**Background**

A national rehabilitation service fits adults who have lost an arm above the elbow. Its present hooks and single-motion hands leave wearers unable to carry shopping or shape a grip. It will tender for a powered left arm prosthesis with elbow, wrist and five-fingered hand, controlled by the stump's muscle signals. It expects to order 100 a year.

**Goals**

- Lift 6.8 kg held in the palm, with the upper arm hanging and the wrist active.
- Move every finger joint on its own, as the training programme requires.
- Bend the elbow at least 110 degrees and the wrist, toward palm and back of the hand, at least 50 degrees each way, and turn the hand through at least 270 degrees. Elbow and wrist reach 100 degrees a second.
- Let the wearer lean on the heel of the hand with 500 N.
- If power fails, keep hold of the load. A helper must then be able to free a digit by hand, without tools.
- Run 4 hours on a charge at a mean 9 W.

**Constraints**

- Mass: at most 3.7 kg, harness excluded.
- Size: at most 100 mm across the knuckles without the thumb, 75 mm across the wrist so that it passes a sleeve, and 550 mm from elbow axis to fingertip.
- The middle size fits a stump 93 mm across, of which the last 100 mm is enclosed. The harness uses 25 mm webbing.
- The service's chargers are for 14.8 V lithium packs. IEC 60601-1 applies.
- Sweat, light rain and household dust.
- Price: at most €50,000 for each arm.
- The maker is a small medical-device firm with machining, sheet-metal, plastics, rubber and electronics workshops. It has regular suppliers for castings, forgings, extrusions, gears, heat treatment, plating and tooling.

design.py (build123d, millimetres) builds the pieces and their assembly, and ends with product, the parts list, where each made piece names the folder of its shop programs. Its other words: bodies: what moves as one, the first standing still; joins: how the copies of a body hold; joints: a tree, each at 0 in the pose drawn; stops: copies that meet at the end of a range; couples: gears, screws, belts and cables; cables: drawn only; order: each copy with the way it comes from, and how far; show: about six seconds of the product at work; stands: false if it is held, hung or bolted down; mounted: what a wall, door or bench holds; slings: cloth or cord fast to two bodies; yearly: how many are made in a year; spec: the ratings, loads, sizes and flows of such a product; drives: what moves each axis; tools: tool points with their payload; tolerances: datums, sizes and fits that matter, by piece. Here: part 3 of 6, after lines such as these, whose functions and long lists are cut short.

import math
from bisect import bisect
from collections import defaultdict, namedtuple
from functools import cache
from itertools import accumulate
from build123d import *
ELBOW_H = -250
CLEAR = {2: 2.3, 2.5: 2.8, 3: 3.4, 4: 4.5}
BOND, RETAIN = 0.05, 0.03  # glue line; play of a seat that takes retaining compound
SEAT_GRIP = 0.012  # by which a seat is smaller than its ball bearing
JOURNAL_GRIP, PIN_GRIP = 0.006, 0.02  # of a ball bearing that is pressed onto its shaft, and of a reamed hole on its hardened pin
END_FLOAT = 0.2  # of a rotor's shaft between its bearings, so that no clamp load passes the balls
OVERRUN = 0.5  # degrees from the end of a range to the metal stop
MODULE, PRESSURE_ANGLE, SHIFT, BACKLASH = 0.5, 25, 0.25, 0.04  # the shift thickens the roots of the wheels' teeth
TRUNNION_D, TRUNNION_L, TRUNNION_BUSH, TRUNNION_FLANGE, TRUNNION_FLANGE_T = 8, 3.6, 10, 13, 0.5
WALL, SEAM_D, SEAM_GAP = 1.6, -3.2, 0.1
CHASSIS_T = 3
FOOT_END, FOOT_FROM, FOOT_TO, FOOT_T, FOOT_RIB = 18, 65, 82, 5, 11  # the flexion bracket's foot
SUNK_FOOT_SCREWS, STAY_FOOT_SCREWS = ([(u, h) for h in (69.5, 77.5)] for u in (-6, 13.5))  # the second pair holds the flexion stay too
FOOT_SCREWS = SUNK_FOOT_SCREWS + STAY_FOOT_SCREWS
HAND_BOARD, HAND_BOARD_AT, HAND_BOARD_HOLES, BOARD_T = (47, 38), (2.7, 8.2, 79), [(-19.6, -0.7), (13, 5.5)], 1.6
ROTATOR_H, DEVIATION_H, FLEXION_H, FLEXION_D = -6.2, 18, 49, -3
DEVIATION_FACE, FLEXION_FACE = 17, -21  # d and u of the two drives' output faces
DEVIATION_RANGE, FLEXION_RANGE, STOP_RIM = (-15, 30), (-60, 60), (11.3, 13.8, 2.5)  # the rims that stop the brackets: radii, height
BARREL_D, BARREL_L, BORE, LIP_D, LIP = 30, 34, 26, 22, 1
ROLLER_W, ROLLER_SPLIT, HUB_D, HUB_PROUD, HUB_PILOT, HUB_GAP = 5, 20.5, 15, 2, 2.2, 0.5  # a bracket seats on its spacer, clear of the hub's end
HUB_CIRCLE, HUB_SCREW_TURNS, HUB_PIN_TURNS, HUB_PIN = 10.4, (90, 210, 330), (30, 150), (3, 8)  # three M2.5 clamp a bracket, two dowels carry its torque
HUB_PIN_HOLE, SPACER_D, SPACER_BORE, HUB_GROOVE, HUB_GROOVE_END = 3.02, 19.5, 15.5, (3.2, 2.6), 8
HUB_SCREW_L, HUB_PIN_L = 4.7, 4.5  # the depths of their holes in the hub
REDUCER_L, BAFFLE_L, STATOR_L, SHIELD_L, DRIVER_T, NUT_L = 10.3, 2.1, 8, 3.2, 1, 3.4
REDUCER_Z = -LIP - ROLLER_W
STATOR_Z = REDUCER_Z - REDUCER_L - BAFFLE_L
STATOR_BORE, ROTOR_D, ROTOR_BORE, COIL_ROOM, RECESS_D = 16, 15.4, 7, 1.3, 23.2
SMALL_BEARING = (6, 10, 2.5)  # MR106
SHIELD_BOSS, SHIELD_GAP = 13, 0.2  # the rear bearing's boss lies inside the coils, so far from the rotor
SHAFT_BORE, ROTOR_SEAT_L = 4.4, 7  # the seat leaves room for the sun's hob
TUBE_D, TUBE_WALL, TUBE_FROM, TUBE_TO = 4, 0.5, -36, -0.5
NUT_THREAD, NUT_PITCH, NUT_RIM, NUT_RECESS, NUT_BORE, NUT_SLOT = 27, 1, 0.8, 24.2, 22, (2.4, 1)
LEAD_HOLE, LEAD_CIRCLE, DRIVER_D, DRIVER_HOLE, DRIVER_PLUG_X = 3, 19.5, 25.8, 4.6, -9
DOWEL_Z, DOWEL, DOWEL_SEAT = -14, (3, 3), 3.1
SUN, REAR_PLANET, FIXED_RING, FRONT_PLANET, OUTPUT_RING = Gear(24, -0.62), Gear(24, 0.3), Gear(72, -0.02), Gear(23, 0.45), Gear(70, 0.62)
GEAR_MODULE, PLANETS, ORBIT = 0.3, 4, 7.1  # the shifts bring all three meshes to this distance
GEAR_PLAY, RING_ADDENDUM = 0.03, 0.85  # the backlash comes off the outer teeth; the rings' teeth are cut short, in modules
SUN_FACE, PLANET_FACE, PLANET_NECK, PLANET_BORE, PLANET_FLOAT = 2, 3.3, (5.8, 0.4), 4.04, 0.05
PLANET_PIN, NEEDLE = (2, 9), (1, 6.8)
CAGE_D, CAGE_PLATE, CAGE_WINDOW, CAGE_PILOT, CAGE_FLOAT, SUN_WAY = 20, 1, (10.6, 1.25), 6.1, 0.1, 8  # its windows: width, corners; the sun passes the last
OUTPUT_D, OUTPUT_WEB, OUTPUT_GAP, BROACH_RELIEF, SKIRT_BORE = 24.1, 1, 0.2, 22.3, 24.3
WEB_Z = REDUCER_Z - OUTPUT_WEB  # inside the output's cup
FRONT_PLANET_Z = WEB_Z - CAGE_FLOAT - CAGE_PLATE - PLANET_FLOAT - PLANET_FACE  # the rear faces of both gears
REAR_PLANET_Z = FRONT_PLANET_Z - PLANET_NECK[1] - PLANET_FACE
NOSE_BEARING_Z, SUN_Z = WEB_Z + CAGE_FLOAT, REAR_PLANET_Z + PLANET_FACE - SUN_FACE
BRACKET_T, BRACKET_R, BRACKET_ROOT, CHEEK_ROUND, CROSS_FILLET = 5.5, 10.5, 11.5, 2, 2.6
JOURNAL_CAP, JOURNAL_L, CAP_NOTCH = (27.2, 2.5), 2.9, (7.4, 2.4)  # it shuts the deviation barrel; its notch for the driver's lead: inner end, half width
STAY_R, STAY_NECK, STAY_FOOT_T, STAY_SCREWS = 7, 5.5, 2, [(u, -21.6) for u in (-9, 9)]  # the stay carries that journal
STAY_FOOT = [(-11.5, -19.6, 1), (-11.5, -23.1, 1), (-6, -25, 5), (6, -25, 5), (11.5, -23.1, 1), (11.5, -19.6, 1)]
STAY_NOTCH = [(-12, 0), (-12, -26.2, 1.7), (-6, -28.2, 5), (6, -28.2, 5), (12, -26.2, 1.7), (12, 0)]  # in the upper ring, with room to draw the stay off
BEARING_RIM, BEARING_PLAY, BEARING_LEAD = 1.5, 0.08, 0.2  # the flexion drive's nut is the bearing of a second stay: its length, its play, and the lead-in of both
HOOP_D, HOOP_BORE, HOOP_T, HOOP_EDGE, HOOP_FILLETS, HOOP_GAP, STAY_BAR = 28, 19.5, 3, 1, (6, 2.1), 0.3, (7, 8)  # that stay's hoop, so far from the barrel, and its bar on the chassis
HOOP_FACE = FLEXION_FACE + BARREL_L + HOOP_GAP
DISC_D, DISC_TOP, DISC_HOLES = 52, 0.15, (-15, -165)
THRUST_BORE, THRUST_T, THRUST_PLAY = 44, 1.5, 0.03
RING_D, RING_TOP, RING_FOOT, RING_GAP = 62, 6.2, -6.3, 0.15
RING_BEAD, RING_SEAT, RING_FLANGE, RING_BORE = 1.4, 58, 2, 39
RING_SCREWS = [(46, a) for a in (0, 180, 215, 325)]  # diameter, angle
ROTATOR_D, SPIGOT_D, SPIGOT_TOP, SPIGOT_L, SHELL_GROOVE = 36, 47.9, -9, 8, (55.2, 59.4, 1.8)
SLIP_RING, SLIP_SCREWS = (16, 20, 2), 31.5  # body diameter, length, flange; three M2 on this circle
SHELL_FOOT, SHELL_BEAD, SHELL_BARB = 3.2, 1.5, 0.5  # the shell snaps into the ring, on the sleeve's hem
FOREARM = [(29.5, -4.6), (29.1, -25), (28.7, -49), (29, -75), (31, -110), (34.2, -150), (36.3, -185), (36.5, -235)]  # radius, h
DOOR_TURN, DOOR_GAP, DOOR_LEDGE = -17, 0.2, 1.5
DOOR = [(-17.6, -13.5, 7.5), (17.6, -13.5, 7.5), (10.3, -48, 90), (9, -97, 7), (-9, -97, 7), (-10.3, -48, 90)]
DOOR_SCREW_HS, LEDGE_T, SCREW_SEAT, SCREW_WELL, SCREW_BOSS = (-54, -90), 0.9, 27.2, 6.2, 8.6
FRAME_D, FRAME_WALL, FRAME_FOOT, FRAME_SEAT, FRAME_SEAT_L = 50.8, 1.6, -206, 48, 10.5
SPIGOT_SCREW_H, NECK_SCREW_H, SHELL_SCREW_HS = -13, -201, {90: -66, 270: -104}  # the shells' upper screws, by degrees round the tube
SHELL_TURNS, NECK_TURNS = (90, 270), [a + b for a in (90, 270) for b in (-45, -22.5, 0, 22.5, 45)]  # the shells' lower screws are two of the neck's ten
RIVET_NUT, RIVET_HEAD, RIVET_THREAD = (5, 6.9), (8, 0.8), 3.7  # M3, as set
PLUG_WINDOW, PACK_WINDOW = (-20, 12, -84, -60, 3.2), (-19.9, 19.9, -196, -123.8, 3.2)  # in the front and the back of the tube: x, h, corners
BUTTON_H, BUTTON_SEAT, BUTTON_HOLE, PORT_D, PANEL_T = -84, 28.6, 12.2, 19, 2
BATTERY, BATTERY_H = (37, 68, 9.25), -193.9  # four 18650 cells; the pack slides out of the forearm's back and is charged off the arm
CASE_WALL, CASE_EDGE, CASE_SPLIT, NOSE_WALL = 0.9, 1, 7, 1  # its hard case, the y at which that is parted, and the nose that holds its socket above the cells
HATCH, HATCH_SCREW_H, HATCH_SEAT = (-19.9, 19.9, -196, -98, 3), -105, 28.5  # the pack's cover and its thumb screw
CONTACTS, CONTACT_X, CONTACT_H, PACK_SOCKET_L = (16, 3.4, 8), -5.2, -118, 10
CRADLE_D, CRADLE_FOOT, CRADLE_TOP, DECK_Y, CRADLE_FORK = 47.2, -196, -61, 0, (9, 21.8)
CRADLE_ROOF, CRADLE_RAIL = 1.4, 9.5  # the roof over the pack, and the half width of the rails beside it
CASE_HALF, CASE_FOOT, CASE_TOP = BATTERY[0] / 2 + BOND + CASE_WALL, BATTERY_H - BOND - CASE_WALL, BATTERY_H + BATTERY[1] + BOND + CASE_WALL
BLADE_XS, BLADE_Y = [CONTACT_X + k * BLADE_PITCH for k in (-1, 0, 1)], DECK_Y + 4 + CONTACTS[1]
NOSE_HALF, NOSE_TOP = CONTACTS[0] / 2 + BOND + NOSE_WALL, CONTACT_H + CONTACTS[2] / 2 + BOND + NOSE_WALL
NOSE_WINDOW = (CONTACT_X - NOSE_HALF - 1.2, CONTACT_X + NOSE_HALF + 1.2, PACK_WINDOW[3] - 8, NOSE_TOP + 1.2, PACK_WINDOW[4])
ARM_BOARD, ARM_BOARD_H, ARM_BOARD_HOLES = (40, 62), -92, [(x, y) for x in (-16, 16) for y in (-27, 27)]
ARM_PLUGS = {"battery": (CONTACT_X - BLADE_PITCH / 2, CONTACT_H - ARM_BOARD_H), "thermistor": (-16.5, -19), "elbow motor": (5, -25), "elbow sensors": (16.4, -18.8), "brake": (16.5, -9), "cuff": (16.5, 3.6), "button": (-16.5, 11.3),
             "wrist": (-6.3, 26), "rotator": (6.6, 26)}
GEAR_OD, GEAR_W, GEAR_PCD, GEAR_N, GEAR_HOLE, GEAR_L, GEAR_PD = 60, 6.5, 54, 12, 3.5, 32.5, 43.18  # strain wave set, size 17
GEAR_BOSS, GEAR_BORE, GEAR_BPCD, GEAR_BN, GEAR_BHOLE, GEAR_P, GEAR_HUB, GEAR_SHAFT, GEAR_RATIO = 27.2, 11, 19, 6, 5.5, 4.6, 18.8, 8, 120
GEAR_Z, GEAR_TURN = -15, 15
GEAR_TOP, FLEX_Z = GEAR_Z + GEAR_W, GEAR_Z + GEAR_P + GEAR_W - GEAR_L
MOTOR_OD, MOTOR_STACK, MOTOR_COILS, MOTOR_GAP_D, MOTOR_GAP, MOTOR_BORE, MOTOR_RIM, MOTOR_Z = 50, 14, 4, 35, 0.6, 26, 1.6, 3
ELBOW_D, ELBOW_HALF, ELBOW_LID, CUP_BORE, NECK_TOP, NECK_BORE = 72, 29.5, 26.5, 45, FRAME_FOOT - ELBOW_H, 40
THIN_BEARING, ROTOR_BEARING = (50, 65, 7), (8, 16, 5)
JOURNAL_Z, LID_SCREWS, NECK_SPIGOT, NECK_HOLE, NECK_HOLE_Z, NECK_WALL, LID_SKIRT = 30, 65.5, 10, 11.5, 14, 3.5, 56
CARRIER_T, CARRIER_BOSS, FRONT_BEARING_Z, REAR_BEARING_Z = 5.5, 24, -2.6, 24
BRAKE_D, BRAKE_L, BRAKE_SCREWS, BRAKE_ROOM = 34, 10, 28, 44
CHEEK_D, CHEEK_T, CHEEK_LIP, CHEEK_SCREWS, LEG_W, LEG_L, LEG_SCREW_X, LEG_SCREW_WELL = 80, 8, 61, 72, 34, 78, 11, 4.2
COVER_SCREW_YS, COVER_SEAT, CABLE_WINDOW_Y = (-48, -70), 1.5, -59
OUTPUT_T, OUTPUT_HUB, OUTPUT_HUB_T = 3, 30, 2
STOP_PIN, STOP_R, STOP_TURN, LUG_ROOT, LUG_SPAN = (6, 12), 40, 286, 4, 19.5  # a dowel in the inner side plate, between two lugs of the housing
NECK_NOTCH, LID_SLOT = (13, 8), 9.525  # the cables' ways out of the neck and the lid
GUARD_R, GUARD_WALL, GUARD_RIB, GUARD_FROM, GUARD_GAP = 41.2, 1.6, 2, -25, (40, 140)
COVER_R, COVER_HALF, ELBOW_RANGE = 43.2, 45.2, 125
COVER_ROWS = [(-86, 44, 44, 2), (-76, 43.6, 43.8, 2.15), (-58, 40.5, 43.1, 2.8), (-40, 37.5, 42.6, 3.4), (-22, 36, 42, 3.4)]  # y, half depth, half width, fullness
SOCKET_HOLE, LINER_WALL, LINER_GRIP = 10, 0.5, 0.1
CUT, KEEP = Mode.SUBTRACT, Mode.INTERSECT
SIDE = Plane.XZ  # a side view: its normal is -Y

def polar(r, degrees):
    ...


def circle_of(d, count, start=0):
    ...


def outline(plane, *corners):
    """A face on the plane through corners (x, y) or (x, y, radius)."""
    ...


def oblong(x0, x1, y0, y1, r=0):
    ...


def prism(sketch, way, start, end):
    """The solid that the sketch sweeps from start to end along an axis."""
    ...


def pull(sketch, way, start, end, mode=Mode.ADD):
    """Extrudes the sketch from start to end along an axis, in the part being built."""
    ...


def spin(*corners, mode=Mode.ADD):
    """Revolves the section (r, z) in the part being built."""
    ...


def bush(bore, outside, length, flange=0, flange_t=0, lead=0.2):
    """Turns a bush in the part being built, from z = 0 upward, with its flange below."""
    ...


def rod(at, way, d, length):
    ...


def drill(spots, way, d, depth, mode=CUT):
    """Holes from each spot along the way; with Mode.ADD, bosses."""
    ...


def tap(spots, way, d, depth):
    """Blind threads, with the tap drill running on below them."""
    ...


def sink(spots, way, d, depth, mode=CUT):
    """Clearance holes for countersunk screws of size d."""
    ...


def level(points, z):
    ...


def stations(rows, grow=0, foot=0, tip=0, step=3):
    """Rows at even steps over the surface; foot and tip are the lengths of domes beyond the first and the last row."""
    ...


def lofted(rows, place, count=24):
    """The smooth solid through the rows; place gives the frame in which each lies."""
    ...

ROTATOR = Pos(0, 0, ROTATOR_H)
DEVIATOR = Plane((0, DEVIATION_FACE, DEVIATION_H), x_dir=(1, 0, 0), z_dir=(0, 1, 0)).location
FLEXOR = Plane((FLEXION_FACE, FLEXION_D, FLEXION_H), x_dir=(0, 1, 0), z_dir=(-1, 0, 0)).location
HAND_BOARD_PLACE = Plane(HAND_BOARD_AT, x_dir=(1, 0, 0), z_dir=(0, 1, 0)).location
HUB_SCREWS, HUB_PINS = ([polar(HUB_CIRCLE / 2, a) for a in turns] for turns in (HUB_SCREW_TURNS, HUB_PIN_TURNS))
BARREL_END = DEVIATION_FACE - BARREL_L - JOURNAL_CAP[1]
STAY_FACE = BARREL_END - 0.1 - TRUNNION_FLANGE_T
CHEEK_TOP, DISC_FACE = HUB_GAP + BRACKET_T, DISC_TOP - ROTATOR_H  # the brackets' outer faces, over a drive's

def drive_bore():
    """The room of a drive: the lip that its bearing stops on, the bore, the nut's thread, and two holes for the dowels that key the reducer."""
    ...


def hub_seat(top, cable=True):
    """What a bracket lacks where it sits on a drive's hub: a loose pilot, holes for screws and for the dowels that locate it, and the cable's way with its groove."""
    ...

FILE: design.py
def make_rotator_housing():
    """The lower half of the metal ring, and the barrel of the drive that turns the hand."""
    r, end = RING_D / 2, ROTATOR_H - BARREL_L
    inner, outer, depth = SHELL_GROOVE[0] / 2, SHELL_GROOVE[1] / 2, SHELL_GROOVE[2]
    bead = RING_FOOT + RING_BEAD
    with BuildPart() as housing:
        spin((0, ROTATOR_H), (DISC_D / 2 + 0.5, ROTATOR_H), (DISC_D / 2 + 0.5, -RING_GAP), (r - 0.2, -RING_GAP), (r, -RING_GAP - 0.2),
             (r, bead + 0.7), (r - 0.35, bead, 0.5), (r, bead - 0.7), (r, RING_FOOT + 0.3), (r - 0.3, RING_FOOT),
             (outer, RING_FOOT), (outer, RING_FOOT + depth), (inner, RING_FOOT + depth), (inner, SPIGOT_TOP), (SPIGOT_D / 2, SPIGOT_TOP),
             (SPIGOT_D / 2, SPIGOT_TOP - SPIGOT_L + 0.5), (SPIGOT_D / 2 - 0.5, SPIGOT_TOP - SPIGOT_L), (ROTATOR_D / 2, SPIGOT_TOP - SPIGOT_L, 0.4), (ROTATOR_D / 2, end), (0, end))
        add(ROTATOR * drive_bore(), mode=CUT)
        tap(level(circle_of(SLIP_SCREWS, 3, 30), end), (0, 0, 1), 2, 4)
        for x, y in circle_of(2, 4, 45):
            tap([(x * SPIGOT_D / 2, y * SPIGOT_D / 2, SPIGOT_SCREW_H)], (-x, -y, 0), 3, 5.5)
    return housing.part


def make_upper_ring():
    r, seat, floor = RING_D / 2, RING_SEAT / 2, RING_GAP + RING_FLANGE
    with BuildPart() as ring:
        spin((RING_BORE / 2, RING_GAP), (r - 0.2, RING_GAP), (r, RING_GAP + 0.2), (r, RING_TOP - 0.3), (r - 0.3, RING_TOP), (seat + 0.3, RING_TOP), (seat, RING_TOP - 0.3),
             (seat, SHELL_FOOT + SHELL_BEAD), (seat + SHELL_BARB, SHELL_FOOT + SHELL_BEAD), (seat + SHELL_BARB, SHELL_FOOT), (seat, SHELL_FOOT), (seat, floor), (RING_BORE / 2, floor))
        pull(outline(Plane.XY, *oblong(-BRACKET_ROOT - 0.7, BRACKET_ROOT + 0.7, 0, DEVIATION_FACE + HUB_GAP + BRACKET_T + 0.7, 1.7)), Axis.Z, 0, floor, CUT)
        pull(outline(Plane.XY, *STAY_NOTCH), Axis.Z, 0, floor, CUT)
        sink([(*polar(d / 2, a), floor) for d, a in RING_SCREWS], (0, 0, -1), 2.5, RING_FLANGE)
    return ring.part


def deviation_cheek():
    top = DEVIATION_H + BRACKET_R
    return outline(SIDE, (-BRACKET_ROOT, DISC_TOP), (BRACKET_ROOT, DISC_TOP), (BRACKET_R, top, 10), (-BRACKET_R, top, 10))


def flexion_cheek():
    low = FLEXION_H - BRACKET_R
    return outline(Plane.YZ, (FLEXION_D - BRACKET_R, low, 10), (FLEXION_D + BRACKET_R, low, 10), (FLEXION_D + BRACKET_R, FLEXION_H + 3, 20), (FOOT_RIB, FOOT_FROM + 1, 12),
                   (FOOT_T + 1, FOOT_TO), (0, FOOT_TO), (0, FOOT_FROM), (-9, FOOT_FROM), (FLEXION_D - BRACKET_R, FLEXION_H + 4, 15))


def cheek_rim(face):
    """The edges of the flexion cheek's face over which the sleeve slides: all but those beside the chassis."""
    return [edge for edge in face.edges() if edge.center().Z < FOOT_FROM - 1 or edge.center().Y > FOOT_T]


def make_deviation_bracket():
    """A disc on the rotator's hub, and a cheek for the hub of the deviation drive."""
    face = DEVIATION_FACE + HUB_GAP
    with BuildPart() as bracket:
        drill([(0, 0, DISC_TOP)], (0, 0, -1), DISC_D, DISC_TOP - ROTATOR_H - THRUST_T - THRUST_PLAY, Mode.ADD)
        drill([(0, 0, DISC_TOP)], (0, 0, -1), THRUST_BORE - 0.2, DISC_TOP - ROTATOR_H - HUB_GAP, Mode.ADD)
        pull(deviation_cheek(), Axis.Y, face, face + BRACKET_T)
        add([ROTATOR * hub_seat(DISC_FACE), DEVIATOR * hub_seat(CHEEK_TOP, False)], mode=CUT)
        drill([(*polar(d / 2, a), DISC_TOP) for d, a in RING_SCREWS], (0, 0, -1), 2.5, 10)
        drill(level(STAY_SCREWS, DISC_TOP), (0, 0, -1), 2, 10)
        drill([(*polar(16, a), DISC_TOP) for a in DISC_HOLES], (0, 0, -1), 10, 10)
    return bracket.part


def make_deviation_stay():
    """The second bearing of the deviation axis: it takes the hand's tilting moment off the crossed roller. It is screwed down as the journal places it."""
    half = [(STAY_R + 1, DISC_TOP, 0), (STAY_R + 1, DISC_TOP + STAY_FOOT_T, 0), (STAY_NECK, DISC_TOP + STAY_FOOT_T, 1.3), (STAY_R, DEVIATION_H, 0)]
    with BuildPart() as stay:
        pull(outline(SIDE, *half, *[(-x, z, r) for x, z, r in half[::-1]]), Axis.Y, STAY_FACE - CHASSIS_T, STAY_FACE)
        drill([(0, STAY_FACE, DEVIATION_H)], (0, -1, 0), 2 * STAY_R, CHASSIS_T, Mode.ADD)
        pull(outline(Plane.XY, *STAY_FOOT), Axis.Z, DISC_TOP, DISC_TOP + STAY_FOOT_T)
        drill([(0, STAY_FACE, DEVIATION_H)], (0, -1, 0), TRUNNION_BUSH, CHASSIS_T)
        drill(level(STAY_SCREWS, DISC_TOP), (0, 0, 1), CLEAR[2], STAY_FOOT_T)
    return stay.part


def make_journal_cap():
    """z = 0 lies on the drive's nut."""
    r, t, journal, (notch, half) = (JOURNAL_CAP[0] - RETAIN) / 2, JOURNAL_CAP[1], TRUNNION_D / 2 - 0.02, CAP_NOTCH
    with BuildPart() as cap:
        spin((0, 0), (r - 0.3, 0), (r, 0.3), (r, t), (journal, t, 0.2), (journal, t + JOURNAL_L - 0.3), (journal - 0.3, t + JOURNAL_L), (0, t + JOURNAL_L))
        pull(outline(Plane.XY, *oblong(notch, 2 * r, -half, half, 1.2)), Axis.Z, 0, t, CUT)
    return cap.part


def make_thrust_ring():
    """The bracket's disc leans on it at its rim, which takes the hand's overhang off the rotator's bearing and shuts the gap under the ring."""
    with BuildPart() as ring:
        spin(*oblong(THRUST_BORE / 2, DISC_D / 2, 0, THRUST_T))
    return ring.part


def barrel_outline(plane, centre, beside, way):
    """One barrel of the cross from its end, blended into the other, which it sees from the side."""
    (x, h), (x0, x1, far), r, f = centre, beside, BARREL_D / 2, CROSS_FILLET
    rise = FLEXION_H - DEVIATION_H - r
    reach = math.sqrt((r + f) ** 2 - (rise - f) ** 2)
    with BuildSketch(plane) as sketch:
        with Locations((x, h + way * (rise - f / 2))):
            Rectangle(2 * reach, f)
        Polygon(*[(x + a, h + way * b) for a, b in ((0, 0), (reach, rise - f), (-reach, rise - f))][::way], align=None)
        with Locations((x - reach, h + way * (rise - f)), (x + reach, h + way * (rise - f))):
            Circle(f, mode=CUT)
        with Locations(centre):
            Circle(r)
        with Locations(((x0 + x1) / 2, far)):
            Rectangle(x1 - x0, BARREL_D)
    return sketch.sketch


def stop_rim(frame, cheek, start, end):
    """A rim on a barrel's face, which the bracket's cheek meets just beyond these angles."""
    inner, outer, height = STOP_RIM
    with BuildPart() as rim:
        spin(*oblong(inner, outer, 0, height))
        for turn in (start - OVERRUN, 0, end + OVERRUN):
            pull(Rot(0, 0, -turn) * frame.inverse() * cheek, Axis.Z, 0, 40, CUT)
    return frame * rim.part


def make_wrist_cross():
    with BuildPart() as cross:
        pull(barrel_outline(SIDE, (0, DEVIATION_H), (FLEXION_FACE, FLEXION_FACE + BARREL_L, FLEXION_H), 1), Axis.Y, -30, 30)
        pull(barrel_outline(Plane.YZ, (FLEXION_D, FLEXION_H), (BARREL_END, DEVIATION_FACE, DEVIATION_H), -1), Axis.X, -30, 30, KEEP)
        drill([(0, BARREL_END, DEVIATION_H)], (0, 1, 0), *JOURNAL_CAP)
        add([DEVIATOR * drive_bore(), FLEXOR * drive_bore()], mode=CUT)
        add([stop_rim(DEVIATOR, deviation_cheek(), *DEVIATION_RANGE), stop_rim(FLEXOR, flexion_cheek(), *FLEXION_RANGE)])
    return cross.part


def make_flexion_bracket():
    """A cheek on the flexion drive's hub, and a ribbed foot behind the chassis."""
    face = FLEXION_FACE - HUB_GAP
    posts = [(HAND_BOARD_PLACE * Pos(x, y)).position for x, y in HAND_BOARD_HOLES]
    with BuildPart() as bracket:
        pull(flexion_cheek(), Axis.X, face - BRACKET_T, face)
        fillet(cheek_rim(bracket.faces().sort_by(Axis.X)[0]), CHEEK_ROUND)
        pull(outline(SIDE, (face, FOOT_FROM), (FOOT_END, FOOT_FROM, 3), (FOOT_END, FOOT_TO, 3), (face, FOOT_TO)), Axis.Y, 0, FOOT_T)
        drill(posts, (0, -1, 0), 4.4, HAND_BOARD_AT[1] - FOOT_T, Mode.ADD)
        add(FLEXOR * hub_seat(CHEEK_TOP), mode=CUT)
        drill(posts, (0, -1, 0), 2, HAND_BOARD_AT[1])
        drill([(u, 0, h) for u, h in FOOT_SCREWS], (0, 1, 0), 3, FOOT_T)
    return bracket.part


def stay_web():
    """The flexion stay's outline: a hoop, and a neck up the front of the chassis."""
    with BuildSketch(Plane.YZ) as web:
        with Locations((FLEXION_D, FLEXION_H)):
            Circle(HOOP_D / 2)
        with Locations((-CHASSIS_T, FLEXION_H)):
            Rectangle(STAY_BAR[1], FOOT_TO - FLEXION_H, align=(Align.MAX, Align.MIN))
        for side, radius in zip((-CHASSIS_T - STAY_BAR[1], -CHASSIS_T), HOOP_FILLETS):
            fillet([v for v in web.vertices() if abs(v.X - side) < 0.01 and FLEXION_H < v.Y < FOOT_FROM], radius)
    return web.sketch


def hoop_rim(face):
    """The edges of that stay's face over which the sleeve slides: all but the top."""
    return face.edges().sort_by(Axis.Z)[:-1]


def make_flexion_stay():
    """The second bearing of the flexion axis: its hollow journal runs in the drive's nut, and the loom and the driver's lead pass through it. It is screwed down as the nut places it."""
    (width, depth), outer = STAY_BAR, HOOP_FACE + HOOP_T
    centre, web = [(outer, FLEXION_D, FLEXION_H)], stay_web()
    with BuildPart() as stay:
        pull(web, Axis.X, HOOP_FACE, outer)
        pull(outline(Plane.YZ, *oblong(-CHASSIS_T - depth, -CHASSIS_T, FOOT_FROM, FOOT_TO)), Axis.X, outer - width, outer)
        fillet(hoop_rim(stay.faces().sort_by(Axis.X)[-1]), HOOP_EDGE)
        drill(centre, (-1, 0, 0), NUT_BORE - BEARING_PLAY, HOOP_T + HOOP_GAP + BEARING_RIM, Mode.ADD)
        chamfer(stay.edges().filter_by(GeomType.CIRCLE).sort_by(Axis.X)[0], BEARING_LEAD)
        drill(centre, (-1, 0, 0), HOOP_BORE, width)
        chamfer(stay.faces().sort_by(Axis.X)[-1].inner_wires()[0].edges(), HOOP_EDGE)
        drill([(u, -CHASSIS_T, h) for u, h in STAY_FOOT_SCREWS], (0, -1, 0), CLEAR[3], depth)
    return stay.part


def gear_radius(gear, addendum):
    """So many modules outside the shifted pitch line."""
    return (gear.teeth / 2 + gear.shift + addendum) * GEAR_MODULE


def toothed(gear, dedendum=1.25, addendum=1, play=GEAR_PLAY):
    """Involute teeth, one of them on +X."""
    pitch, angle, step = gear.teeth * GEAR_MODULE / 2, math.radians(PRESSURE_ANGLE), 360 / gear.teeth
    base, tip, root = pitch * math.cos(angle), gear_radius(gear, addendum), gear_radius(gear, -dedendum)
    roll = lambda r: math.tan(a := math.acos(min(base / r, 1))) - a
    half = lambda r: math.degrees(((math.pi / 2 + 2 * gear.shift * math.tan(angle)) * GEAR_MODULE - play) / (2 * pitch) + roll(pitch) - roll(r))
    with BuildSketch() as sketch:
        with BuildLine():
            for a in (k * step for k in range(gear.teeth)):
                for side in (-1, 1):
                    ThreePointArc(*[polar(r, a + side * half(r)) for r in (root, (root + tip) / 2, tip)])
                ThreePointArc(*[polar(tip, a + side * half(tip)) for side in (-1, 0, 1)])
                ThreePointArc(polar(root, a + half(root)), polar(root, a + step / 2), polar(root, a + step - half(root)))
        make_face()
    return sketch.sketch


def ring_room(gear):
    """What lies inside a ring's teeth; a gap is on +X."""
    return toothed(gear, RING_ADDENDUM, 1.25, 0)


def make_reducer_case():
    """The fixed ring. Its skirt reaches round the output's ring, and clamps the crossed roller."""
    r, low, ledge, tips = (BORE - RETAIN) / 2, REDUCER_Z - REDUCER_L, FRONT_PLANET_Z - 0.3, gear_radius(FIXED_RING, -RING_ADDENDUM)
    with BuildPart() as case:
        spin((tips, low), (r, low), (r, REDUCER_Z - 0.3), (r - 0.3, REDUCER_Z), (SKIRT_BORE / 2, REDUCER_Z), (SKIRT_BORE / 2, ledge), (tips + 0.3, ledge), (tips, ledge - 0.3))
        pull(ring_room(FIXED_RING), Axis.Z, low, ledge, CUT)
        for side in (-1, 1):  # for the dowels that key it
            drill([(side * BARREL_D / 2, 0, DOWEL_Z)], (-side, 0, 0), DOWEL_SEAT, DOWEL[1])
    return case.part


def make_reducer_output():
    """The hub that carries a bracket, and the output's ring on a cup behind it. The shaft's front bearing lies in the cup's floor."""
    r, hub, bore, seat, lip = OUTPUT_D / 2, HUB_D / 2, (TUBE_D + RETAIN) / 2, (SMALL_BEARING[1] - SEAT_GRIP) / 2, NOSE_BEARING_Z + SMALL_BEARING[2]
    tips, teeth_to = gear_radius(OUTPUT_RING, -RING_ADDENDUM), FRONT_PLANET_Z + PLANET_FACE
    with BuildPart() as output:
        spin((bore, HUB_PROUD), (hub - 0.3, HUB_PROUD), (hub, HUB_PROUD - 0.3), (hub, REDUCER_Z), (SPACER_D / 2, REDUCER_Z), (SPACER_D / 2, REDUCER_Z - OUTPUT_GAP), (r, REDUCER_Z - OUTPUT_GAP),
             (r, FRONT_PLANET_Z + 0.3), (r - 0.3, FRONT_PLANET_Z), (tips + 0.3, FRONT_PLANET_Z), (tips, FRONT_PLANET_Z + 0.3), (tips, teeth_to), (BROACH_RELIEF / 2, teeth_to), (BROACH_RELIEF / 2, WEB_Z),
             (seat + 0.3, WEB_Z), (seat, WEB_Z + 0.3), (seat, lip), (seat - 0.8, lip), (seat - 0.8, lip + OUTPUT_GAP), (bore, lip + OUTPUT_GAP))
        pull(ring_room(OUTPUT_RING), Axis.Z, FRONT_PLANET_Z, teeth_to, CUT)
        tap(level(HUB_SCREWS, HUB_PROUD), (0, 0, -1), 2.5, HUB_SCREW_L)
        drill(level(HUB_PINS, HUB_PROUD), (0, 0, -1), HUB_PIN[0] - PIN_GRIP, HUB_PIN_L)
        drill(level(HUB_PINS, HUB_PROUD), (0, 0, -1), HUB_PIN[0] - 0.2, HUB_PIN_L + 0.6)
    return output.part


def make_front_planet():
    with BuildPart() as gear:
        pull(toothed(FRONT_PLANET), Axis.Z, 0, PLANET_FACE)
        Hole(PLANET_BORE / 2)
    return gear.part


def make_rear_planet():
    """Its neck is laser-welded to a front planet, with a tooth of each in line; they are hardened and ground as one."""
    with BuildPart() as gear:
        pull(toothed(REAR_PLANET), Axis.Z, 0, PLANET_FACE)
        drill([(0, 0, PLANET_FACE)], (0, 0, 1), *PLANET_NECK, Mode.ADD)
        Hole(PLANET_BORE / 2)
    return gear.part


def make_planet_cage():
    """Two plates and four posts in one piece, which keep the planets from skewing between their two rings."""
    low, high, (width, corner) = REAR_PLANET_Z - PLANET_FLOAT, WEB_Z - CAGE_FLOAT - CAGE_PLATE, CAGE_WINDOW
    r, foot, top = CAGE_D / 2, low - CAGE_PLATE, high + CAGE_PLATE
    with BuildPart() as windows:
        with BuildSketch(Plane.XY.offset(low)):
            Rectangle(2 * CAGE_D, width)
            Rectangle(width, 2 * CAGE_D)
        extrude(amount=high - low)
        fillet(windows.edges().filter_by(Plane.XY), corner)
    with BuildPart() as cage:
        spin((SUN_WAY / 2, foot), (r, foot), (r, top - 0.3), (r - 0.3, top), (CAGE_PILOT / 2, top), (CAGE_PILOT / 2, high), (SUN_WAY / 2, high))
        add(windows.part, mode=CUT)
        drill(level(circle_of(2 * ORBIT, PLANETS), foot), (0, 0, 1), PLANET_PIN[0], top - foot)
    return cage.part


def make_grease_baffle():
    """Between the reducer and the stator; z = 0 bears on the stator."""
    r = BORE / 2 - 0.01
    with BuildPart() as baffle:
        spin((RECESS_D / 2, 0), (r, 0), (r, BAFFLE_L - 0.3), (r - 0.3, BAFFLE_L), (SUN_WAY / 2, BAFFLE_L), (SUN_WAY / 2, COIL_ROOM), (RECESS_D / 2, COIL_ROOM))
    return baffle.part


def make_bearing_shield():
    """It lies behind the stator."""
    r, seat, lip = BORE / 2 - 0.01, (SMALL_BEARING[1] - SEAT_GRIP) / 2, SHIELD_GAP + SMALL_BEARING[2]
    with BuildPart() as shield:
        spin((RECESS_D / 2, 0), (r - 0.3, 0), (r, 0.3), (r, SHIELD_L - 0.3), (r - 0.3, SHIELD_L), (seat - 0.8, SHIELD_L), (seat - 0.8, lip), (seat, lip),
             (seat, SHIELD_GAP + 0.3), (seat + 0.3, SHIELD_GAP), (SHIELD_BOSS / 2, SHIELD_GAP), (SHIELD_BOSS / 2, COIL_ROOM), (RECESS_D / 2, COIL_ROOM))
        drill([(LEAD_CIRCLE / 2, 0, 0)], (0, 0, 1), LEAD_HOLE, SHIELD_L)
    return shield.part


def make_wrist_shaft():
    """The sun is cut on it. The rear bearing is pressed onto its tail and locates it; its nose slides in the front one."""
    r, grip, seat = SMALL_BEARING[0] / 2 - 0.003, (SMALL_BEARING[0] + JOURNAL_GRIP) / 2, ROTOR_BORE / 2 - 0.015
    low, high, nose = STATOR_Z - STATOR_L - SHIELD_GAP, STATOR_Z - STATOR_L + ROTOR_SEAT_L, NOSE_BEARING_Z + SMALL_BEARING[2] - END_FLOAT
    tail = low - SMALL_BEARING[2]
    with BuildPart() as shaft:
        spin((0, tail), (grip - 0.3, tail), (grip, tail + 0.3), (grip, low), (seat, low), (seat, high), (r, high), (r, nose - 0.3), (r - 0.3, nose), (0, nose))
        pull(toothed(SUN), Axis.Z, SUN_Z, SUN_Z + SUN_FACE)
        drill([(0, 0, tail)], (0, 0, 1), SHAFT_BORE, nose - tail)
    return shaft.part


def make_cable_tube():
    with BuildPart() as tube:
        spin(*oblong(TUBE_D / 2 - TUBE_WALL, TUBE_D / 2, TUBE_FROM, TUBE_TO))
    return tube.part


def ring_nut(rim, *mouth):
    """It clamps the drive's stack, and turns freely round the board's leads."""
    r, (width, depth) = NUT_THREAD / 2, NUT_SLOT
    with BuildPart() as nut:
        spin(*mouth, (r, 0), (r, NUT_L - 0.3), (r - 0.3, NUT_L), (NUT_RECESS / 2, NUT_L), (NUT_RECESS / 2, rim), (NUT_BORE / 2, rim))
        pull(outline(Plane.XY, *oblong(-width / 2, width / 2, -r - 1, r + 1)), Axis.Z, 0, depth, CUT)  # for a face spanner
    return nut.part


def make_drive_nut():
    return ring_nut(NUT_RIM, (NUT_BORE / 2, 0))


def make_bearing_nut():
    """The flexion drive's nut; the stay's journal runs in its rim, greased."""
    return ring_nut(BEARING_RIM, (NUT_BORE / 2, BEARING_LEAD), (NUT_BORE / 2 + BEARING_LEAD, 0))


def make_wrist_driver():
    with BuildPart() as board:
        with BuildSketch():
            Circle(DRIVER_D / 2)
            Circle(DRIVER_HOLE / 2, mode=CUT)
            with Locations((LEAD_CIRCLE / 2, 0)):
                Circle(LEAD_HOLE / 2 - 0.3, mode=CUT)
        extrude(amount=DRIVER_T)
    return board.part


# ---------------------------------------------------------------- the forearm: z is h, its front faces -Y

DOOR_FRAME = Rot(0, 0, DOOR_TURN)
SWEEP_R = COVER_R + 0.6  # the forearm's shells stay this far from the elbow's axis


def forearm_layer(outer, inner):
    """What lies between two depths under the forearm's surface."""
    with BuildPart() as layer:
        with BuildSketch(Plane.XZ):
            with BuildLine():
                ends = [Spline(*[(r - depth, h) for r, h in FOREARM]) for depth in (outer, inner)]
                Line(ends[0] @ 0, ends[1] @ 0)
                Line(ends[0] @ 1, ends[1] @ 1)
            make_face()
        revolve(axis=Axis.Z)
    return layer.part


def door_prism(grow):
    return DOOR_FRAME * prism(offset(outline(SIDE, *DOOR), grow, mode=Mode.PRIVATE), Axis.Y, -45, -15)


def screw_posts(frame, heights):
    """Posts from a shell's front down to the tube or to a rivet nut's head, and the wells and holes of their screws."""
    foot = lambda h: FRAME_D / 2 + (-2 if h == NECK_SCREW_H else RIVET_HEAD[1])
    with BuildPart() as posts:
        add([frame * rod((0, -foot(h), h), (0, -1, 0), SCREW_BOSS, 20) for h in heights])
        add(forearm_layer(WALL / 2, 14), mode=KEEP)
        drill([(0, 0, FRAME_FOOT)], (0, 0, 1), FRAME_D, -FRAME_FOOT)
    return posts.part, [frame * rod((0, -y, h), (0, -1, 0), d, 20) for h in heights for y, d in ((SCREW_SEAT, SCREW_WELL), (20, CLEAR[3]))]


def forearm_half(side):
    posts, wells = screw_posts(Rot(0, 0, 90 + 90 * side), (SHELL_SCREW_HS[180 - 90 * side], NECK_SCREW_H))
    with BuildPart() as half:
        add(forearm_layer(0, WALL))
        pull(outline(SIDE, *oblong(-50, 50, -260, 0)), Axis.Y, *sorted((side * SEAM_GAP, side * 50)), KEEP)
        add(posts)
        add(wells, mode=CUT)
        drill([(-50, 0, ELBOW_H)], (1, 0, 0), 2 * SWEEP_R, 100)
    return half.part


def make_forearm_front():
    with BuildPart() as ledge:
        add(forearm_layer(WALL, WALL + LEDGE_T))
        add(door_prism(DOOR_LEDGE + 0.5), mode=KEEP)
        add(door_prism(-DOOR_LEDGE), mode=CUT)
        drill([(*polar(FRAME_D / 2 - 3, 225), SPIGOT_SCREW_H + 1)], (*polar(1, 225), 0), SCREW_BOSS + 1, 10)  # clears a screw of the tube
    with BuildPart() as front:
        add(forearm_half(-1))
        add(door_prism(0), mode=CUT)
        add(ledge.part)
    return front.part


def make_forearm_back():
    with BuildPart() as lips:  # they reach under the front half along both seams
        add(forearm_layer(WALL / 2, WALL + LEDGE_T))
        pull(outline(Plane.YZ, *oblong(-1.5, 2.5, NECK_SCREW_H + 6, SPIGOT_SCREW_H + 2)), Axis.X, -50, 50, KEEP)
        add(forearm_layer(0, WALL + 0.1) & Pos(0, SEAM_GAP - 25, -130) * Solid.make_box(100, 50, 260).moved(Pos(-50, -25, -130)), mode=CUT)
    with BuildPart() as back:
        add(forearm_half(1))
        add(lips.part)
        seat = [(0, BUTTON_SEAT, BUTTON_H)]
        drill(seat, (0, -1, 0), PORT_D - 0.6, PANEL_T, Mode.ADD)
        drill(seat, (0, 1, 0), PORT_D - 3, 5)
        drill([(0, BUTTON_SEAT - PANEL_T, BUTTON_H)], (0, -1, 0), PORT_D - 2.2, 5)
        drill(seat, (0, -1, 0), BUTTON_HOLE, PANEL_T)
        pull(outline(SIDE, *oblong(*HATCH)), Axis.Y, 0, 50, CUT)
    return back.part


def pack_outline(grow):
    half, corner = BATTERY[0] / 2 + grow, BATTERY[2] + grow
    return outline(Plane.XY, *oblong(-half, half, -half, half, corner))


def contact_outline(grow=0):
    across, _, high = CONTACTS
    return outline(SIDE, *oblong(CONTACT_X - across / 2 - grow, CONTACT_X + across / 2 + grow, CONTACT_H - high / 2 - grow, CONTACT_H + high / 2 + grow))


def pack_shell(start, end):
    """The case round the cells, between two values of y; z is h."""
    with BuildPart() as shell:
        pull(pack_outline(BOND + CASE_WALL), Axis.Z, CASE_FOOT, CASE_TOP)
        fillet(shell.edges().filter_by(Plane.XY), CASE_EDGE)
        pull(pack_outline(BOND), Axis.Z, CASE_FOOT + CASE_WALL, CASE_TOP - CASE_WALL, CUT)
        pull(outline(SIDE, *oblong(-30, 30, CASE_FOOT, CASE_TOP)), Axis.Y, start, end, KEEP)
    return shell.part


def make_battery_case():
    """The cells are bonded into it, and the cover shuts it."""
    return pack_shell(-30, CASE_SPLIT)

def make_battery_cover():
    """It is the back of the pack's case, holds the socket in a nose above the cells, and comes out with the pack; z is h."""
    flat = BATTERY[0] / 2 - BATTERY[2]
    with BuildPart() as nose:
        pull(outline(SIDE, *oblong(CONTACT_X - NOSE_HALF, CONTACT_X + NOSE_HALF, CASE_TOP - CASE_WALL, NOSE_TOP)), Axis.Y, BLADE_Y, CASE_HALF)
        pull(pack_outline(BOND + CASE_WALL / 2), Axis.Z, CASE_FOOT, NOSE_TOP, KEEP)
        pull(contact_outline(BOND), Axis.Y, BLADE_Y, BLADE_Y + PACK_SOCKET_L, CUT)
    with BuildPart() as foot:  # two ribs from the case, and the post of the thumb screw
        for x in (-flat, flat - WALL):
            pull(outline(SIDE, *oblong(x, x + WALL, CASE_FOOT + 2, CASE_TOP - 2)), Axis.Y, CASE_HALF, 40)
        drill([(0, FRAME_D / 2 + RIVET_HEAD[1], HATCH_SCREW_H)], (0, 1, 0), SCREW_BOSS + 1, 15, Mode.ADD)
        add(forearm_layer(WALL / 2, 25), mode=KEEP)
    with BuildPart() as cover:
        add(forearm_layer(0, WALL))
        pull(offset(outline(SIDE, *oblong(*HATCH)), -DOOR_GAP, mode=Mode.PRIVATE), Axis.Y, 0, 50, KEEP)
        add([foot.part, pack_shell(CASE_SPLIT, 30), nose.part])
        pull(outline(Plane.XY, *oblong(BLADE_XS[0] - 1.5, BLADE_XS[-1] + 1.5, BLADE_Y + 4, BLADE_Y + 7, 1)), Axis.Z, CASE_TOP - CASE_WALL, CONTACT_H, CUT)  # for the socket's leads
        drill([(0, HATCH_SEAT, HATCH_SCREW_H)], (0, 1, 0), SCREW_WELL + 0.4, 10)
        drill([(0, HATCH_SEAT, HATCH_SCREW_H)], (0, -1, 0), CLEAR[3], 10)
    return cover.part


def make_service_door():
    posts, wells = screw_posts(DOOR_FRAME, DOOR_SCREW_HS)
    with BuildPart() as door:
        add(forearm_layer(0, WALL - BOND))
        add(door_prism(-DOOR_GAP), mode=KEEP)
        add(posts)
        add(wells, mode=CUT)
    return door.part


# Degrees round the tube, and h
TUBE_SCREWS = [(a, SPIGOT_SCREW_H) for a in range(45, 360, 90)] + [(a, NECK_SCREW_H) for a in NECK_TURNS]
RIVET_NUTS = [*SHELL_SCREW_HS.items()] + [(270 + DOOR_TURN, h) for h in DOOR_SCREW_HS] + [(90, HATCH_SCREW_H)]
TUBE_HOLES = [(*at, CLEAR[3]) for at in TUBE_SCREWS] + [(*at, RIVET_NUT[0]) for at in RIVET_NUTS] + [(90, BUTTON_H, PORT_D + 1)]


def make_forearm_tube():
    with BuildPart() as tube:
        spin(*oblong(FRAME_D / 2 - FRAME_WALL, FRAME_D / 2, FRAME_FOOT, SPIGOT_TOP))
        drill(level([(0, 0)], FRAME_FOOT) + level([(0, 0)], SPIGOT_TOP - FRAME_SEAT_L), (0, 0, 1), FRAME_SEAT, FRAME_SEAT_L)
        add([rod((*polar(15, a), h), (*polar(1, a), 0), d, 15) for a, h, d in TUBE_HOLES], mode=CUT)
        pull(outline(SIDE, *oblong(*PLUG_WINDOW)), Axis.Y, -30, 0, CUT)
        for window in (PACK_WINDOW, NOSE_WINDOW):
            pull(outline(SIDE, *oblong(*window)), Axis.Y, 0, 30, CUT)
    return tube.part


ARM_BOARD_PLACE = Plane((0, DECK_Y, ARM_BOARD_H), x_dir=(1, 0, 0), z_dir=(0, -1, 0)).location


def make_battery_cradle():
    """It stands on the elbow's neck, guides the pack in its foot and carries the controller on its deck; the tube slides over it."""
    half, corner, floor, roof = CASE_HALF + 0.2, CASE_HALF + 0.2 - BATTERY[0] / 2 + BATTERY[2], CASE_FOOT - 0.15, CASE_TOP + 0.25
    (width, reach), slot, top, deck = CRADLE_FORK, RIVET_NUT[0] / 2 + 0.2, roof + CRADLE_ROOF, DECK_Y + 2
    posts, thermistor = [(ARM_BOARD_PLACE * Pos(x, y)).position for x, y in ARM_BOARD_HOLES], (ARM_BOARD_PLACE * Pos(*ARM_PLUGS["thermistor"])).position
    with BuildPart() as cradle:
        drill([(0, 0, CRADLE_FOOT)], (0, 0, 1), CRADLE_D, CRADLE_TOP - CRADLE_FOOT, Mode.ADD)
        pull(outline(Plane.XY, (-half, -half, corner), (half, -half, corner), (half, CRADLE_RAIL), (30, CRADLE_RAIL), (30, 30), (-30, 30), (-30, CRADLE_RAIL), (-half, CRADLE_RAIL)), Axis.Z, floor, roof, CUT)
        for side in (-1, 1):  # the pack's corners reach the tube
            pull(outline(Plane.XY, *oblong(*sorted((side * CRADLE_RAIL, side * 30)), -30, -CRADLE_RAIL)), Axis.Z, floor, roof, CUT)
        pull(outline(SIDE, *oblong(-30, 30, top, CRADLE_TOP)), Axis.Y, -30, deck, CUT)
        pull(outline(SIDE, *oblong(-30, 30, top, CRADLE_TOP)), Axis.Y, deck + 2, 30, CUT)
        pull(outline(SIDE, *oblong(half - 1, 30, CRADLE_FOOT, top)), Axis.Y, -CRADLE_RAIL, 5, CUT)  # the cables' way past the pack
        pull(outline(SIDE, *oblong(half - 3, 30, CRADLE_FOOT, floor)), Axis.Y, -CRADLE_RAIL, 5, CUT)
        pull(outline(SIDE, *oblong(CONTACT_X - NOSE_HALF - 0.3, CONTACT_X + NOSE_HALF + 0.3, roof, top)), Axis.Y, BLADE_Y - 0.3, 30, CUT)  # for the pack's nose
        pull(outline(SIDE, *oblong(BLADE_XS[0] - 1.8, BLADE_XS[1] + 1.8, CONTACT_H - 2, CONTACT_H + 2, 1)), Axis.Y, deck, deck + 2, CUT)  # for the contacts' tails
        drill([thermistor], (0, 1, 0), 5, 6)
        pull(outline(SIDE, *oblong(-30, 4 - ARM_BOARD[0] / 2, BUTTON_H - 8, BUTTON_H + 12, 2)), Axis.Y, deck, deck + 2, CUT)  # for the button's leads
        pull(outline(SIDE, *oblong(-width / 2, width / 2, HATCH_SCREW_H - 5.5, HATCH_SCREW_H + 3, 1)), Axis.Y, deck, reach)  # a fork, in which a rivet nut holds it down
        pull(outline(SIDE, *oblong(-slot, slot, HATCH_SCREW_H - slot, HATCH_SCREW_H + 10, slot - 0.1)), Axis.Y, reach - 4, reach, CUT)
        drill(posts, (0, 1, 0), 5, 6, Mode.ADD)
        drill(posts, (0, 1, 0), 1.7, 6)
    return cradle.part


def make_arm_controller():
    with BuildPart() as board:
        with BuildSketch():
            RectangleRounded(*ARM_BOARD, 2)
            with Locations(*ARM_BOARD_HOLES):
                Circle(1.2, mode=CUT)
        extrude(amount=BOARD_T)
    return board.part


# ---------------------------------------------------------------- the elbow: Z is its axis, Y points up the forearm, X to its back

BEARING_SHOULDER = THIN_BEARING[0] / 2 + 2
JOURNAL_END = JOURNAL_Z + THIN_BEARING[2]
STACK_TOP = MOTOR_Z + MOTOR_STACK
CHEEK_FACE = JOURNAL_Z + CHEEK_T
LID_LEAD, LID_LEAD_D, LID_SLOT_END = 18.5, 6.5, 18.5  # the cables' hole beside the brake, and the end of their slot in the skirt


def stop_lugs():
    """The stop pin runs into their hollow flanks just beyond each end of the elbow's range."""
    slack = math.degrees((LUG_ROOT - STOP_PIN[0] / 2) / STOP_R) - OVERRUN
    with BuildSketch() as lugs:
        for start in (STOP_TURN - slack, STOP_TURN - ELBOW_RANGE + slack - LUG_SPAN):
            Polygon((0, 0), polar(2 * STOP_R, start), polar(2 * STOP_R, start + LUG_SPAN), align=None)
            with Locations(polar(STOP_R, start), polar(STOP_R, start + LUG_SPAN)):
                Circle(LUG_ROOT, mode=CUT)
        Circle(GUARD_R, mode=KEEP)
    return lugs.sketch


def make_elbow_housing():
    r, journal, half = ELBOW_D / 2, (THIN_BEARING[0] - RETAIN) / 2, FRAME_D / 2
    with BuildPart() as housing:
        spin((0, -JOURNAL_END), (journal - 0.5, -JOURNAL_END), (journal, 0.5 - JOURNAL_END), (journal, -JOURNAL_Z), (BEARING_SHOULDER, -JOURNAL_Z), (BEARING_SHOULDER, -ELBOW_HALF), (r, -ELBOW_HALF), (r, ELBOW_LID), (0, ELBOW_LID))
        with BuildSketch(Plane.XY.offset(-half)) as block:
            Circle(r)
            Rectangle(FRAME_D, r - 6, align=(Align.CENTER, Align.MIN))
            fillet([v for v in block.vertices() if abs(abs(v.X) - half) < 0.01 and v.Y < r - 7], 4)
        extrude(amount=FRAME_D)
        pull(outline(SIDE, *[(a * x, b * z) for a, b in ((1, 1), (-1, 1), (-1, -1), (1, -1)) for x, z in ((half, half - 5), (half - 5, half))[::a * b]]), Axis.Y, r - 6, r)
        pull(stop_lugs(), Axis.Z, -ELBOW_HALF, -half)
        drill([(0, r, 0)], (0, 1, 0), FRAME_D, NECK_TOP - r, Mode.ADD)
        drill([(0, NECK_TOP, 0)], (0, 1, 0), SPIGOT_D, NECK_SPIGOT, Mode.ADD)
        spin((0, -JOURNAL_END), (CUP_BORE / 2, -JOURNAL_END), (CUP_BORE / 2, GEAR_Z), (GEAR_OD / 2, GEAR_Z), (GEAR_OD / 2, ELBOW_LID - 0.4), (GEAR_OD / 2 + 0.4, ELBOW_LID), (0, ELBOW_LID), mode=CUT)
        drill([(0, r - 2, 0)], (0, 1, 0), NECK_BORE, 30)
        drill([(0, 0, NECK_HOLE_Z)], (0, 1, 0), NECK_HOLE, r)
        pull(outline(SIDE, *oblong(-NECK_NOTCH[0] / 2, NECK_NOTCH[0] / 2, 0, half)), Axis.Y, NECK_TOP + NECK_SPIGOT - NECK_NOTCH[1], NECK_TOP + NECK_SPIGOT, CUT)
        drill(level(circle_of(GEAR_PCD, GEAR_N), GEAR_Z), (0, 0, -1), 3, JOURNAL_Z + GEAR_Z)
        tap(level(circle_of(LID_SCREWS, 6), ELBOW_LID), (0, 0, -1), 2.5, 6)
        for z, x in (polar(1, a) for a in NECK_TURNS):
            drill([(x * half, NECK_SCREW_H - ELBOW_H, z * half)], (-x, 0, -z), 3, 8)
    return housing.part


def make_elbow_guard():
    """A ribbed drum round the housing; it fills the covers' slot, so that no finger gets in front of the neck."""
    r, middle, (last, first) = ELBOW_D / 2, (GUARD_FROM + ELBOW_HALF) / 2, GUARD_GAP
    with BuildPart() as rib:
        pull(outline(SIDE, *oblong(r, GUARD_R - GUARD_WALL / 2, GUARD_FROM, ELBOW_HALF)), Axis.Y, -GUARD_RIB, GUARD_RIB)
    with BuildPart() as guard:
        spin(*oblong(GUARD_R - GUARD_WALL, GUARD_R, GUARD_FROM, ELBOW_HALF))
        for z in (GUARD_FROM, middle - GUARD_RIB / 2, ELBOW_HALF - GUARD_RIB):
            spin(*oblong(r, GUARD_R, z, z + GUARD_RIB))
        add([rib.part.moved(Rot(0, 0, turn)) for turn in (first, (first + last) / 2 + 180, last)])
        pull(outline(Plane.XY, (0, 0), *(polar(80, a) for a in GUARD_GAP)), Axis.Z, GUARD_FROM, ELBOW_HALF, CUT)
    return guard.part


def make_neck_grommet():
    with BuildPart() as liner:
        bush(NECK_HOLE - 2 * LINER_WALL, NECK_HOLE + LINER_GRIP, NECK_WALL, NECK_HOLE + 0.5, 1)
    return liner.part


def make_bearing_carrier():
    """It clamps the circular spline and holds the rotor's front bearing."""
    r, seat, top = GEAR_OD / 2 - 0.02, (ROTOR_BEARING[1] - SEAT_GRIP) / 2, GEAR_TOP + CARRIER_T
    rim = FRONT_BEARING_Z + ROTOR_BEARING[2]
    with BuildPart() as carrier:
        spin((CUP_BORE / 2, GEAR_TOP), (r - 0.4, GEAR_TOP), (r, GEAR_TOP + 0.4), (r, top), (CARRIER_BOSS / 2, top, 0.4), (CARRIER_BOSS / 2, rim), (seat + 0.3, rim), (seat, rim - 0.3), (seat, FRONT_BEARING_Z),
             (seat - 1.5, FRONT_BEARING_Z), (seat - 1.5, FRONT_BEARING_Z - 1), (GEAR_HUB / 2 + 0.6, FRONT_BEARING_Z - 1), (GEAR_HUB / 2 + 0.6, GEAR_TOP + 0.6), (CUP_BORE / 2, GEAR_TOP + 0.6))
        drill(level(circle_of(GEAR_PCD, GEAR_N), GEAR_TOP), (0, 0, 1), CLEAR[3], CARRIER_T)
        for a in (GEAR_TURN, GEAR_TURN - 90):  # ways to the wave generator's set screws
            pull(outline(Plane.XY, *oblong(0, 40, -1.8, 1.8)).moved(Rot(0, 0, a)), Axis.Z, GEAR_TOP, GEAR_TOP + GEAR_P / 2 + 1.7, CUT)
    return carrier.part


def make_elbow_shaft():
    r, low, high, end = GEAR_SHAFT / 2 - 0.003, FRONT_BEARING_Z + ROTOR_BEARING[2], STACK_TOP + 2, JOURNAL_END
    seat = MOTOR_BORE / 2 - 0.015
    with BuildPart() as shaft:
        spin((0, GEAR_Z), (r - 0.4, GEAR_Z), (r, GEAR_Z + 0.4), (r, low), (r + 1, low), (r + 1, low + 0.8), (seat - 0.5, low + 0.8), (seat, low + 1.3), (seat, high), (seat + 1.3, high), (seat + 1.3, high + 1.2),
             (r + 1, high + 1.2, 0.4), (r + 1, REAR_BEARING_Z - END_FLOAT), (r, REAR_BEARING_Z - END_FLOAT), (r, end - 0.4), (r - 0.4, end), (0, end))
        for z0, z1 in ((GEAR_Z, GEAR_TOP + GEAR_P), (JOURNAL_Z, end)):  # flats for the wave generator's set screw and the brake's hub
            pull(outline(SIDE, *oblong(r - 0.5, 5, z0, z1)), Axis.Y, -5, 5, CUT)
    return shaft.part


def make_motor_lid():
    """It holds the stator, the rotor's rear bearing and the brake, and is the second journal of the elbow."""
    r, journal, seat, low = ELBOW_D / 2, (THIN_BEARING[0] - RETAIN) / 2, (ROTOR_BEARING[1] - SEAT_GRIP) / 2, MOTOR_Z - 1
    coils, bore, lip = MOTOR_OD / 2 - MOTOR_RIM + 0.6, MOTOR_OD / 2 + 0.025, REAR_BEARING_Z + ROTOR_BEARING[2]
    with BuildPart() as lid:
        spin((bore + 0.5, low), (LID_SKIRT / 2, low), (LID_SKIRT / 2, ELBOW_LID - 3), (GEAR_OD / 2 - 0.4, ELBOW_LID - 3), (GEAR_OD / 2 - 0.01, ELBOW_LID - 2.6), (GEAR_OD / 2 - 0.01, ELBOW_LID), (r, ELBOW_LID), (r, ELBOW_HALF),
             (BEARING_SHOULDER, ELBOW_HALF), (BEARING_SHOULDER, JOURNAL_Z), (journal, JOURNAL_Z), (journal, JOURNAL_END - 0.5), (journal - 0.5, JOURNAL_END), (BRAKE_ROOM / 2, JOURNAL_END), (BRAKE_ROOM / 2, JOURNAL_Z),
             (seat - 1.5, JOURNAL_Z), (seat - 1.5, lip), (seat, lip), (seat, REAR_BEARING_Z + 0.3), (seat + 0.3, REAR_BEARING_Z), (coils, REAR_BEARING_Z), (coils, STACK_TOP), (bore, STACK_TOP), (bore, low + 0.5))
        sink(level(circle_of(LID_SCREWS, 6), ELBOW_HALF), (0, 0, -1), 2.5, ELBOW_HALF - ELBOW_LID)
        drill(level(circle_of(BRAKE_SCREWS, 3, 30), JOURNAL_Z), (0, 0, -1), 2.5, JOURNAL_Z - REAR_BEARING_Z)
        drill([(0, LID_LEAD, JOURNAL_Z)], (0, 0, -1), LID_LEAD_D, JOURNAL_Z - REAR_BEARING_Z)
        with BuildSketch(SIDE):  # open at the skirt's end, so that the lid slides in over its cables
            SlotCenterPoint((0, 0), (0, LID_SLOT_END), LID_SLOT)
        extrude(amount=-LID_SKIRT / 2, mode=CUT)
    return lid.part


def cheek_outline(grow=0):
    with BuildSketch() as sketch:
        Circle(CHEEK_D / 2 + grow)
        Rectangle(LEG_W + 2 * grow, LEG_L, align=(Align.CENTER, Align.MAX))
        fillet([v for v in sketch.vertices() if -CHEEK_D / 2 < v.Y < -LEG_W], 10)
    return sketch.sketch


def make_side_plate():
    """z = 0 faces the housing."""
    seat = (THIN_BEARING[1] + RETAIN) / 2
    with BuildPart() as plate:
        extrude(cheek_outline(), CHEEK_T)
        pull(outline(Plane.XY, *oblong(-10, 10, CABLE_WINDOW_Y - 5.5, CABLE_WINDOW_Y + 5.5, 5)), Axis.Z, 0, CHEEK_T, CUT)
        spin((0, 0), (seat + 0.4, 0), (seat, 0.4), (seat, THIN_BEARING[2]), (CHEEK_LIP / 2, THIN_BEARING[2]), (CHEEK_LIP / 2, CHEEK_T), (0, CHEEK_T), mode=CUT)
        drill(level([*circle_of(CHEEK_SCREWS, 6), *((0, y) for y in COVER_SCREW_YS)], 0), (0, 0, 1), 3, CHEEK_T)
        drill([(*polar(STOP_R, 180 - STOP_TURN), 0)], (0, 0, 1), STOP_PIN[0], CHEEK_T)
        tap([(x, -LEG_L, CHEEK_T / 2) for x in (-LEG_SCREW_X, LEG_SCREW_X)], (0, 1, 0), 4, 9.5)
    return plate.part


def make_output_disc():
    """It ties the flexspline, by six M5 at 8 N m, to the side plate; z = 0 is the outer face of its rim."""
    face = CHEEK_FACE + OUTPUT_T + FLEX_Z
    with BuildPart() as disc:
        spin((0, -OUTPUT_HUB_T), (OUTPUT_HUB / 2, -OUTPUT_HUB_T), (OUTPUT_HUB / 2 + OUTPUT_HUB_T, 0), (CHEEK_D / 2 - 0.3, 0), (CHEEK_D / 2, 0.3),
             (CHEEK_D / 2, OUTPUT_T), (CHEEK_LIP / 2 - 0.015, OUTPUT_T), (CHEEK_LIP / 2 - 0.015, OUTPUT_T + 0.5), (CHEEK_LIP / 2 - 0.2, OUTPUT_T + 0.7),
             (GEAR_BOSS / 2, OUTPUT_T + 0.7), (GEAR_BOSS / 2, face), (GEAR_BORE / 2 - 0.01, face), (GEAR_BORE / 2 - 0.01, face + 2.2), (GEAR_BORE / 2 - 0.3, face + 2.5), (0, face + 2.5))
        sink(level(circle_of(CHEEK_SCREWS, 6), 0), (0, 0, 1), 3, OUTPUT_T)
        drill(level(circle_of(GEAR_BPCD, GEAR_BN), face), (0, 0, -1), 5, face + OUTPUT_HUB_T)
    return disc.part


def cover_body(grow):
    r, half, edge = COVER_R + grow, COVER_HALF + grow, 2.6 + grow
    rows = [(y, -x, x, -z, z, 0, n, n, n, 0) for y, x, z, n in COVER_ROWS]
    forearm = Rot(0, 0, ELBOW_RANGE) * rod((0, 0, 0), (0, 1, 0), 2 * (FOREARM[-1][0] + 1 - grow), 130)
    with BuildPart() as body:
        add(lofted(stations(rows, grow, step=6), lambda y: Rot(0, 0, 90), 32))
        add(forearm, mode=CUT)
        spin((0, -half), (r, -half, edge), (r, half, edge), (0, half))
    return body.part


def elbow_cover(side):
    sweep_from, sweep_to = 90 - 42, 90 + ELBOW_RANGE + 40
    slot = [(0, 0), *(polar(70, a) for a in (sweep_from, 110, 180, sweep_to))]
    with BuildPart() as opening:  # the housing's neck swings here
        pull(outline(Plane.XY, *slot), Axis.Z, -ELBOW_HALF - 0.4, ELBOW_HALF + 0.4)
        Cylinder(SWEEP_R + 1, 100, mode=KEEP)
    with BuildPart() as cover:
        add(cover_body(0))
        add(cover_body(-WALL), mode=CUT)
        add(opening.part, mode=CUT)
        pull(cheek_outline(0.3), Axis.Z, 0, CHEEK_FACE, CUT)
        pull(outline(Plane.XY, *oblong(-60, 60, COVER_ROWS[0][0] + 0.1, 60)), Axis.Z, SEAM_GAP, 60, KEEP)
        spots = level([(0, y) for y in COVER_SCREW_YS], CHEEK_FACE)
        drill(spots, (0, 0, 1), SCREW_BOSS, 4.2, Mode.ADD)
        drill(spots, (0, 0, 1), CLEAR[3], 10)
        drill([(x, y, z + COVER_SEAT) for x, y, z in spots], (0, 0, 1), SCREW_WELL, 10)
        if side < 0:
            mirror(about=Plane.XY, mode=Mode.REPLACE)
    return cover.part


def make_outer_elbow_cover():
    return elbow_cover(1)


def make_inner_elbow_cover():
    return elbow_cover(-1)


# ---------------------------------------------------------------- the socket: z = 0 is its rim, X lies along the elbow's axis

LEG_SCREWS = [(a * (JOURNAL_Z + CHEEK_T / 2), b * LEG_SCREW_X) for a in (-1, 1) for b in (-1, 1)]
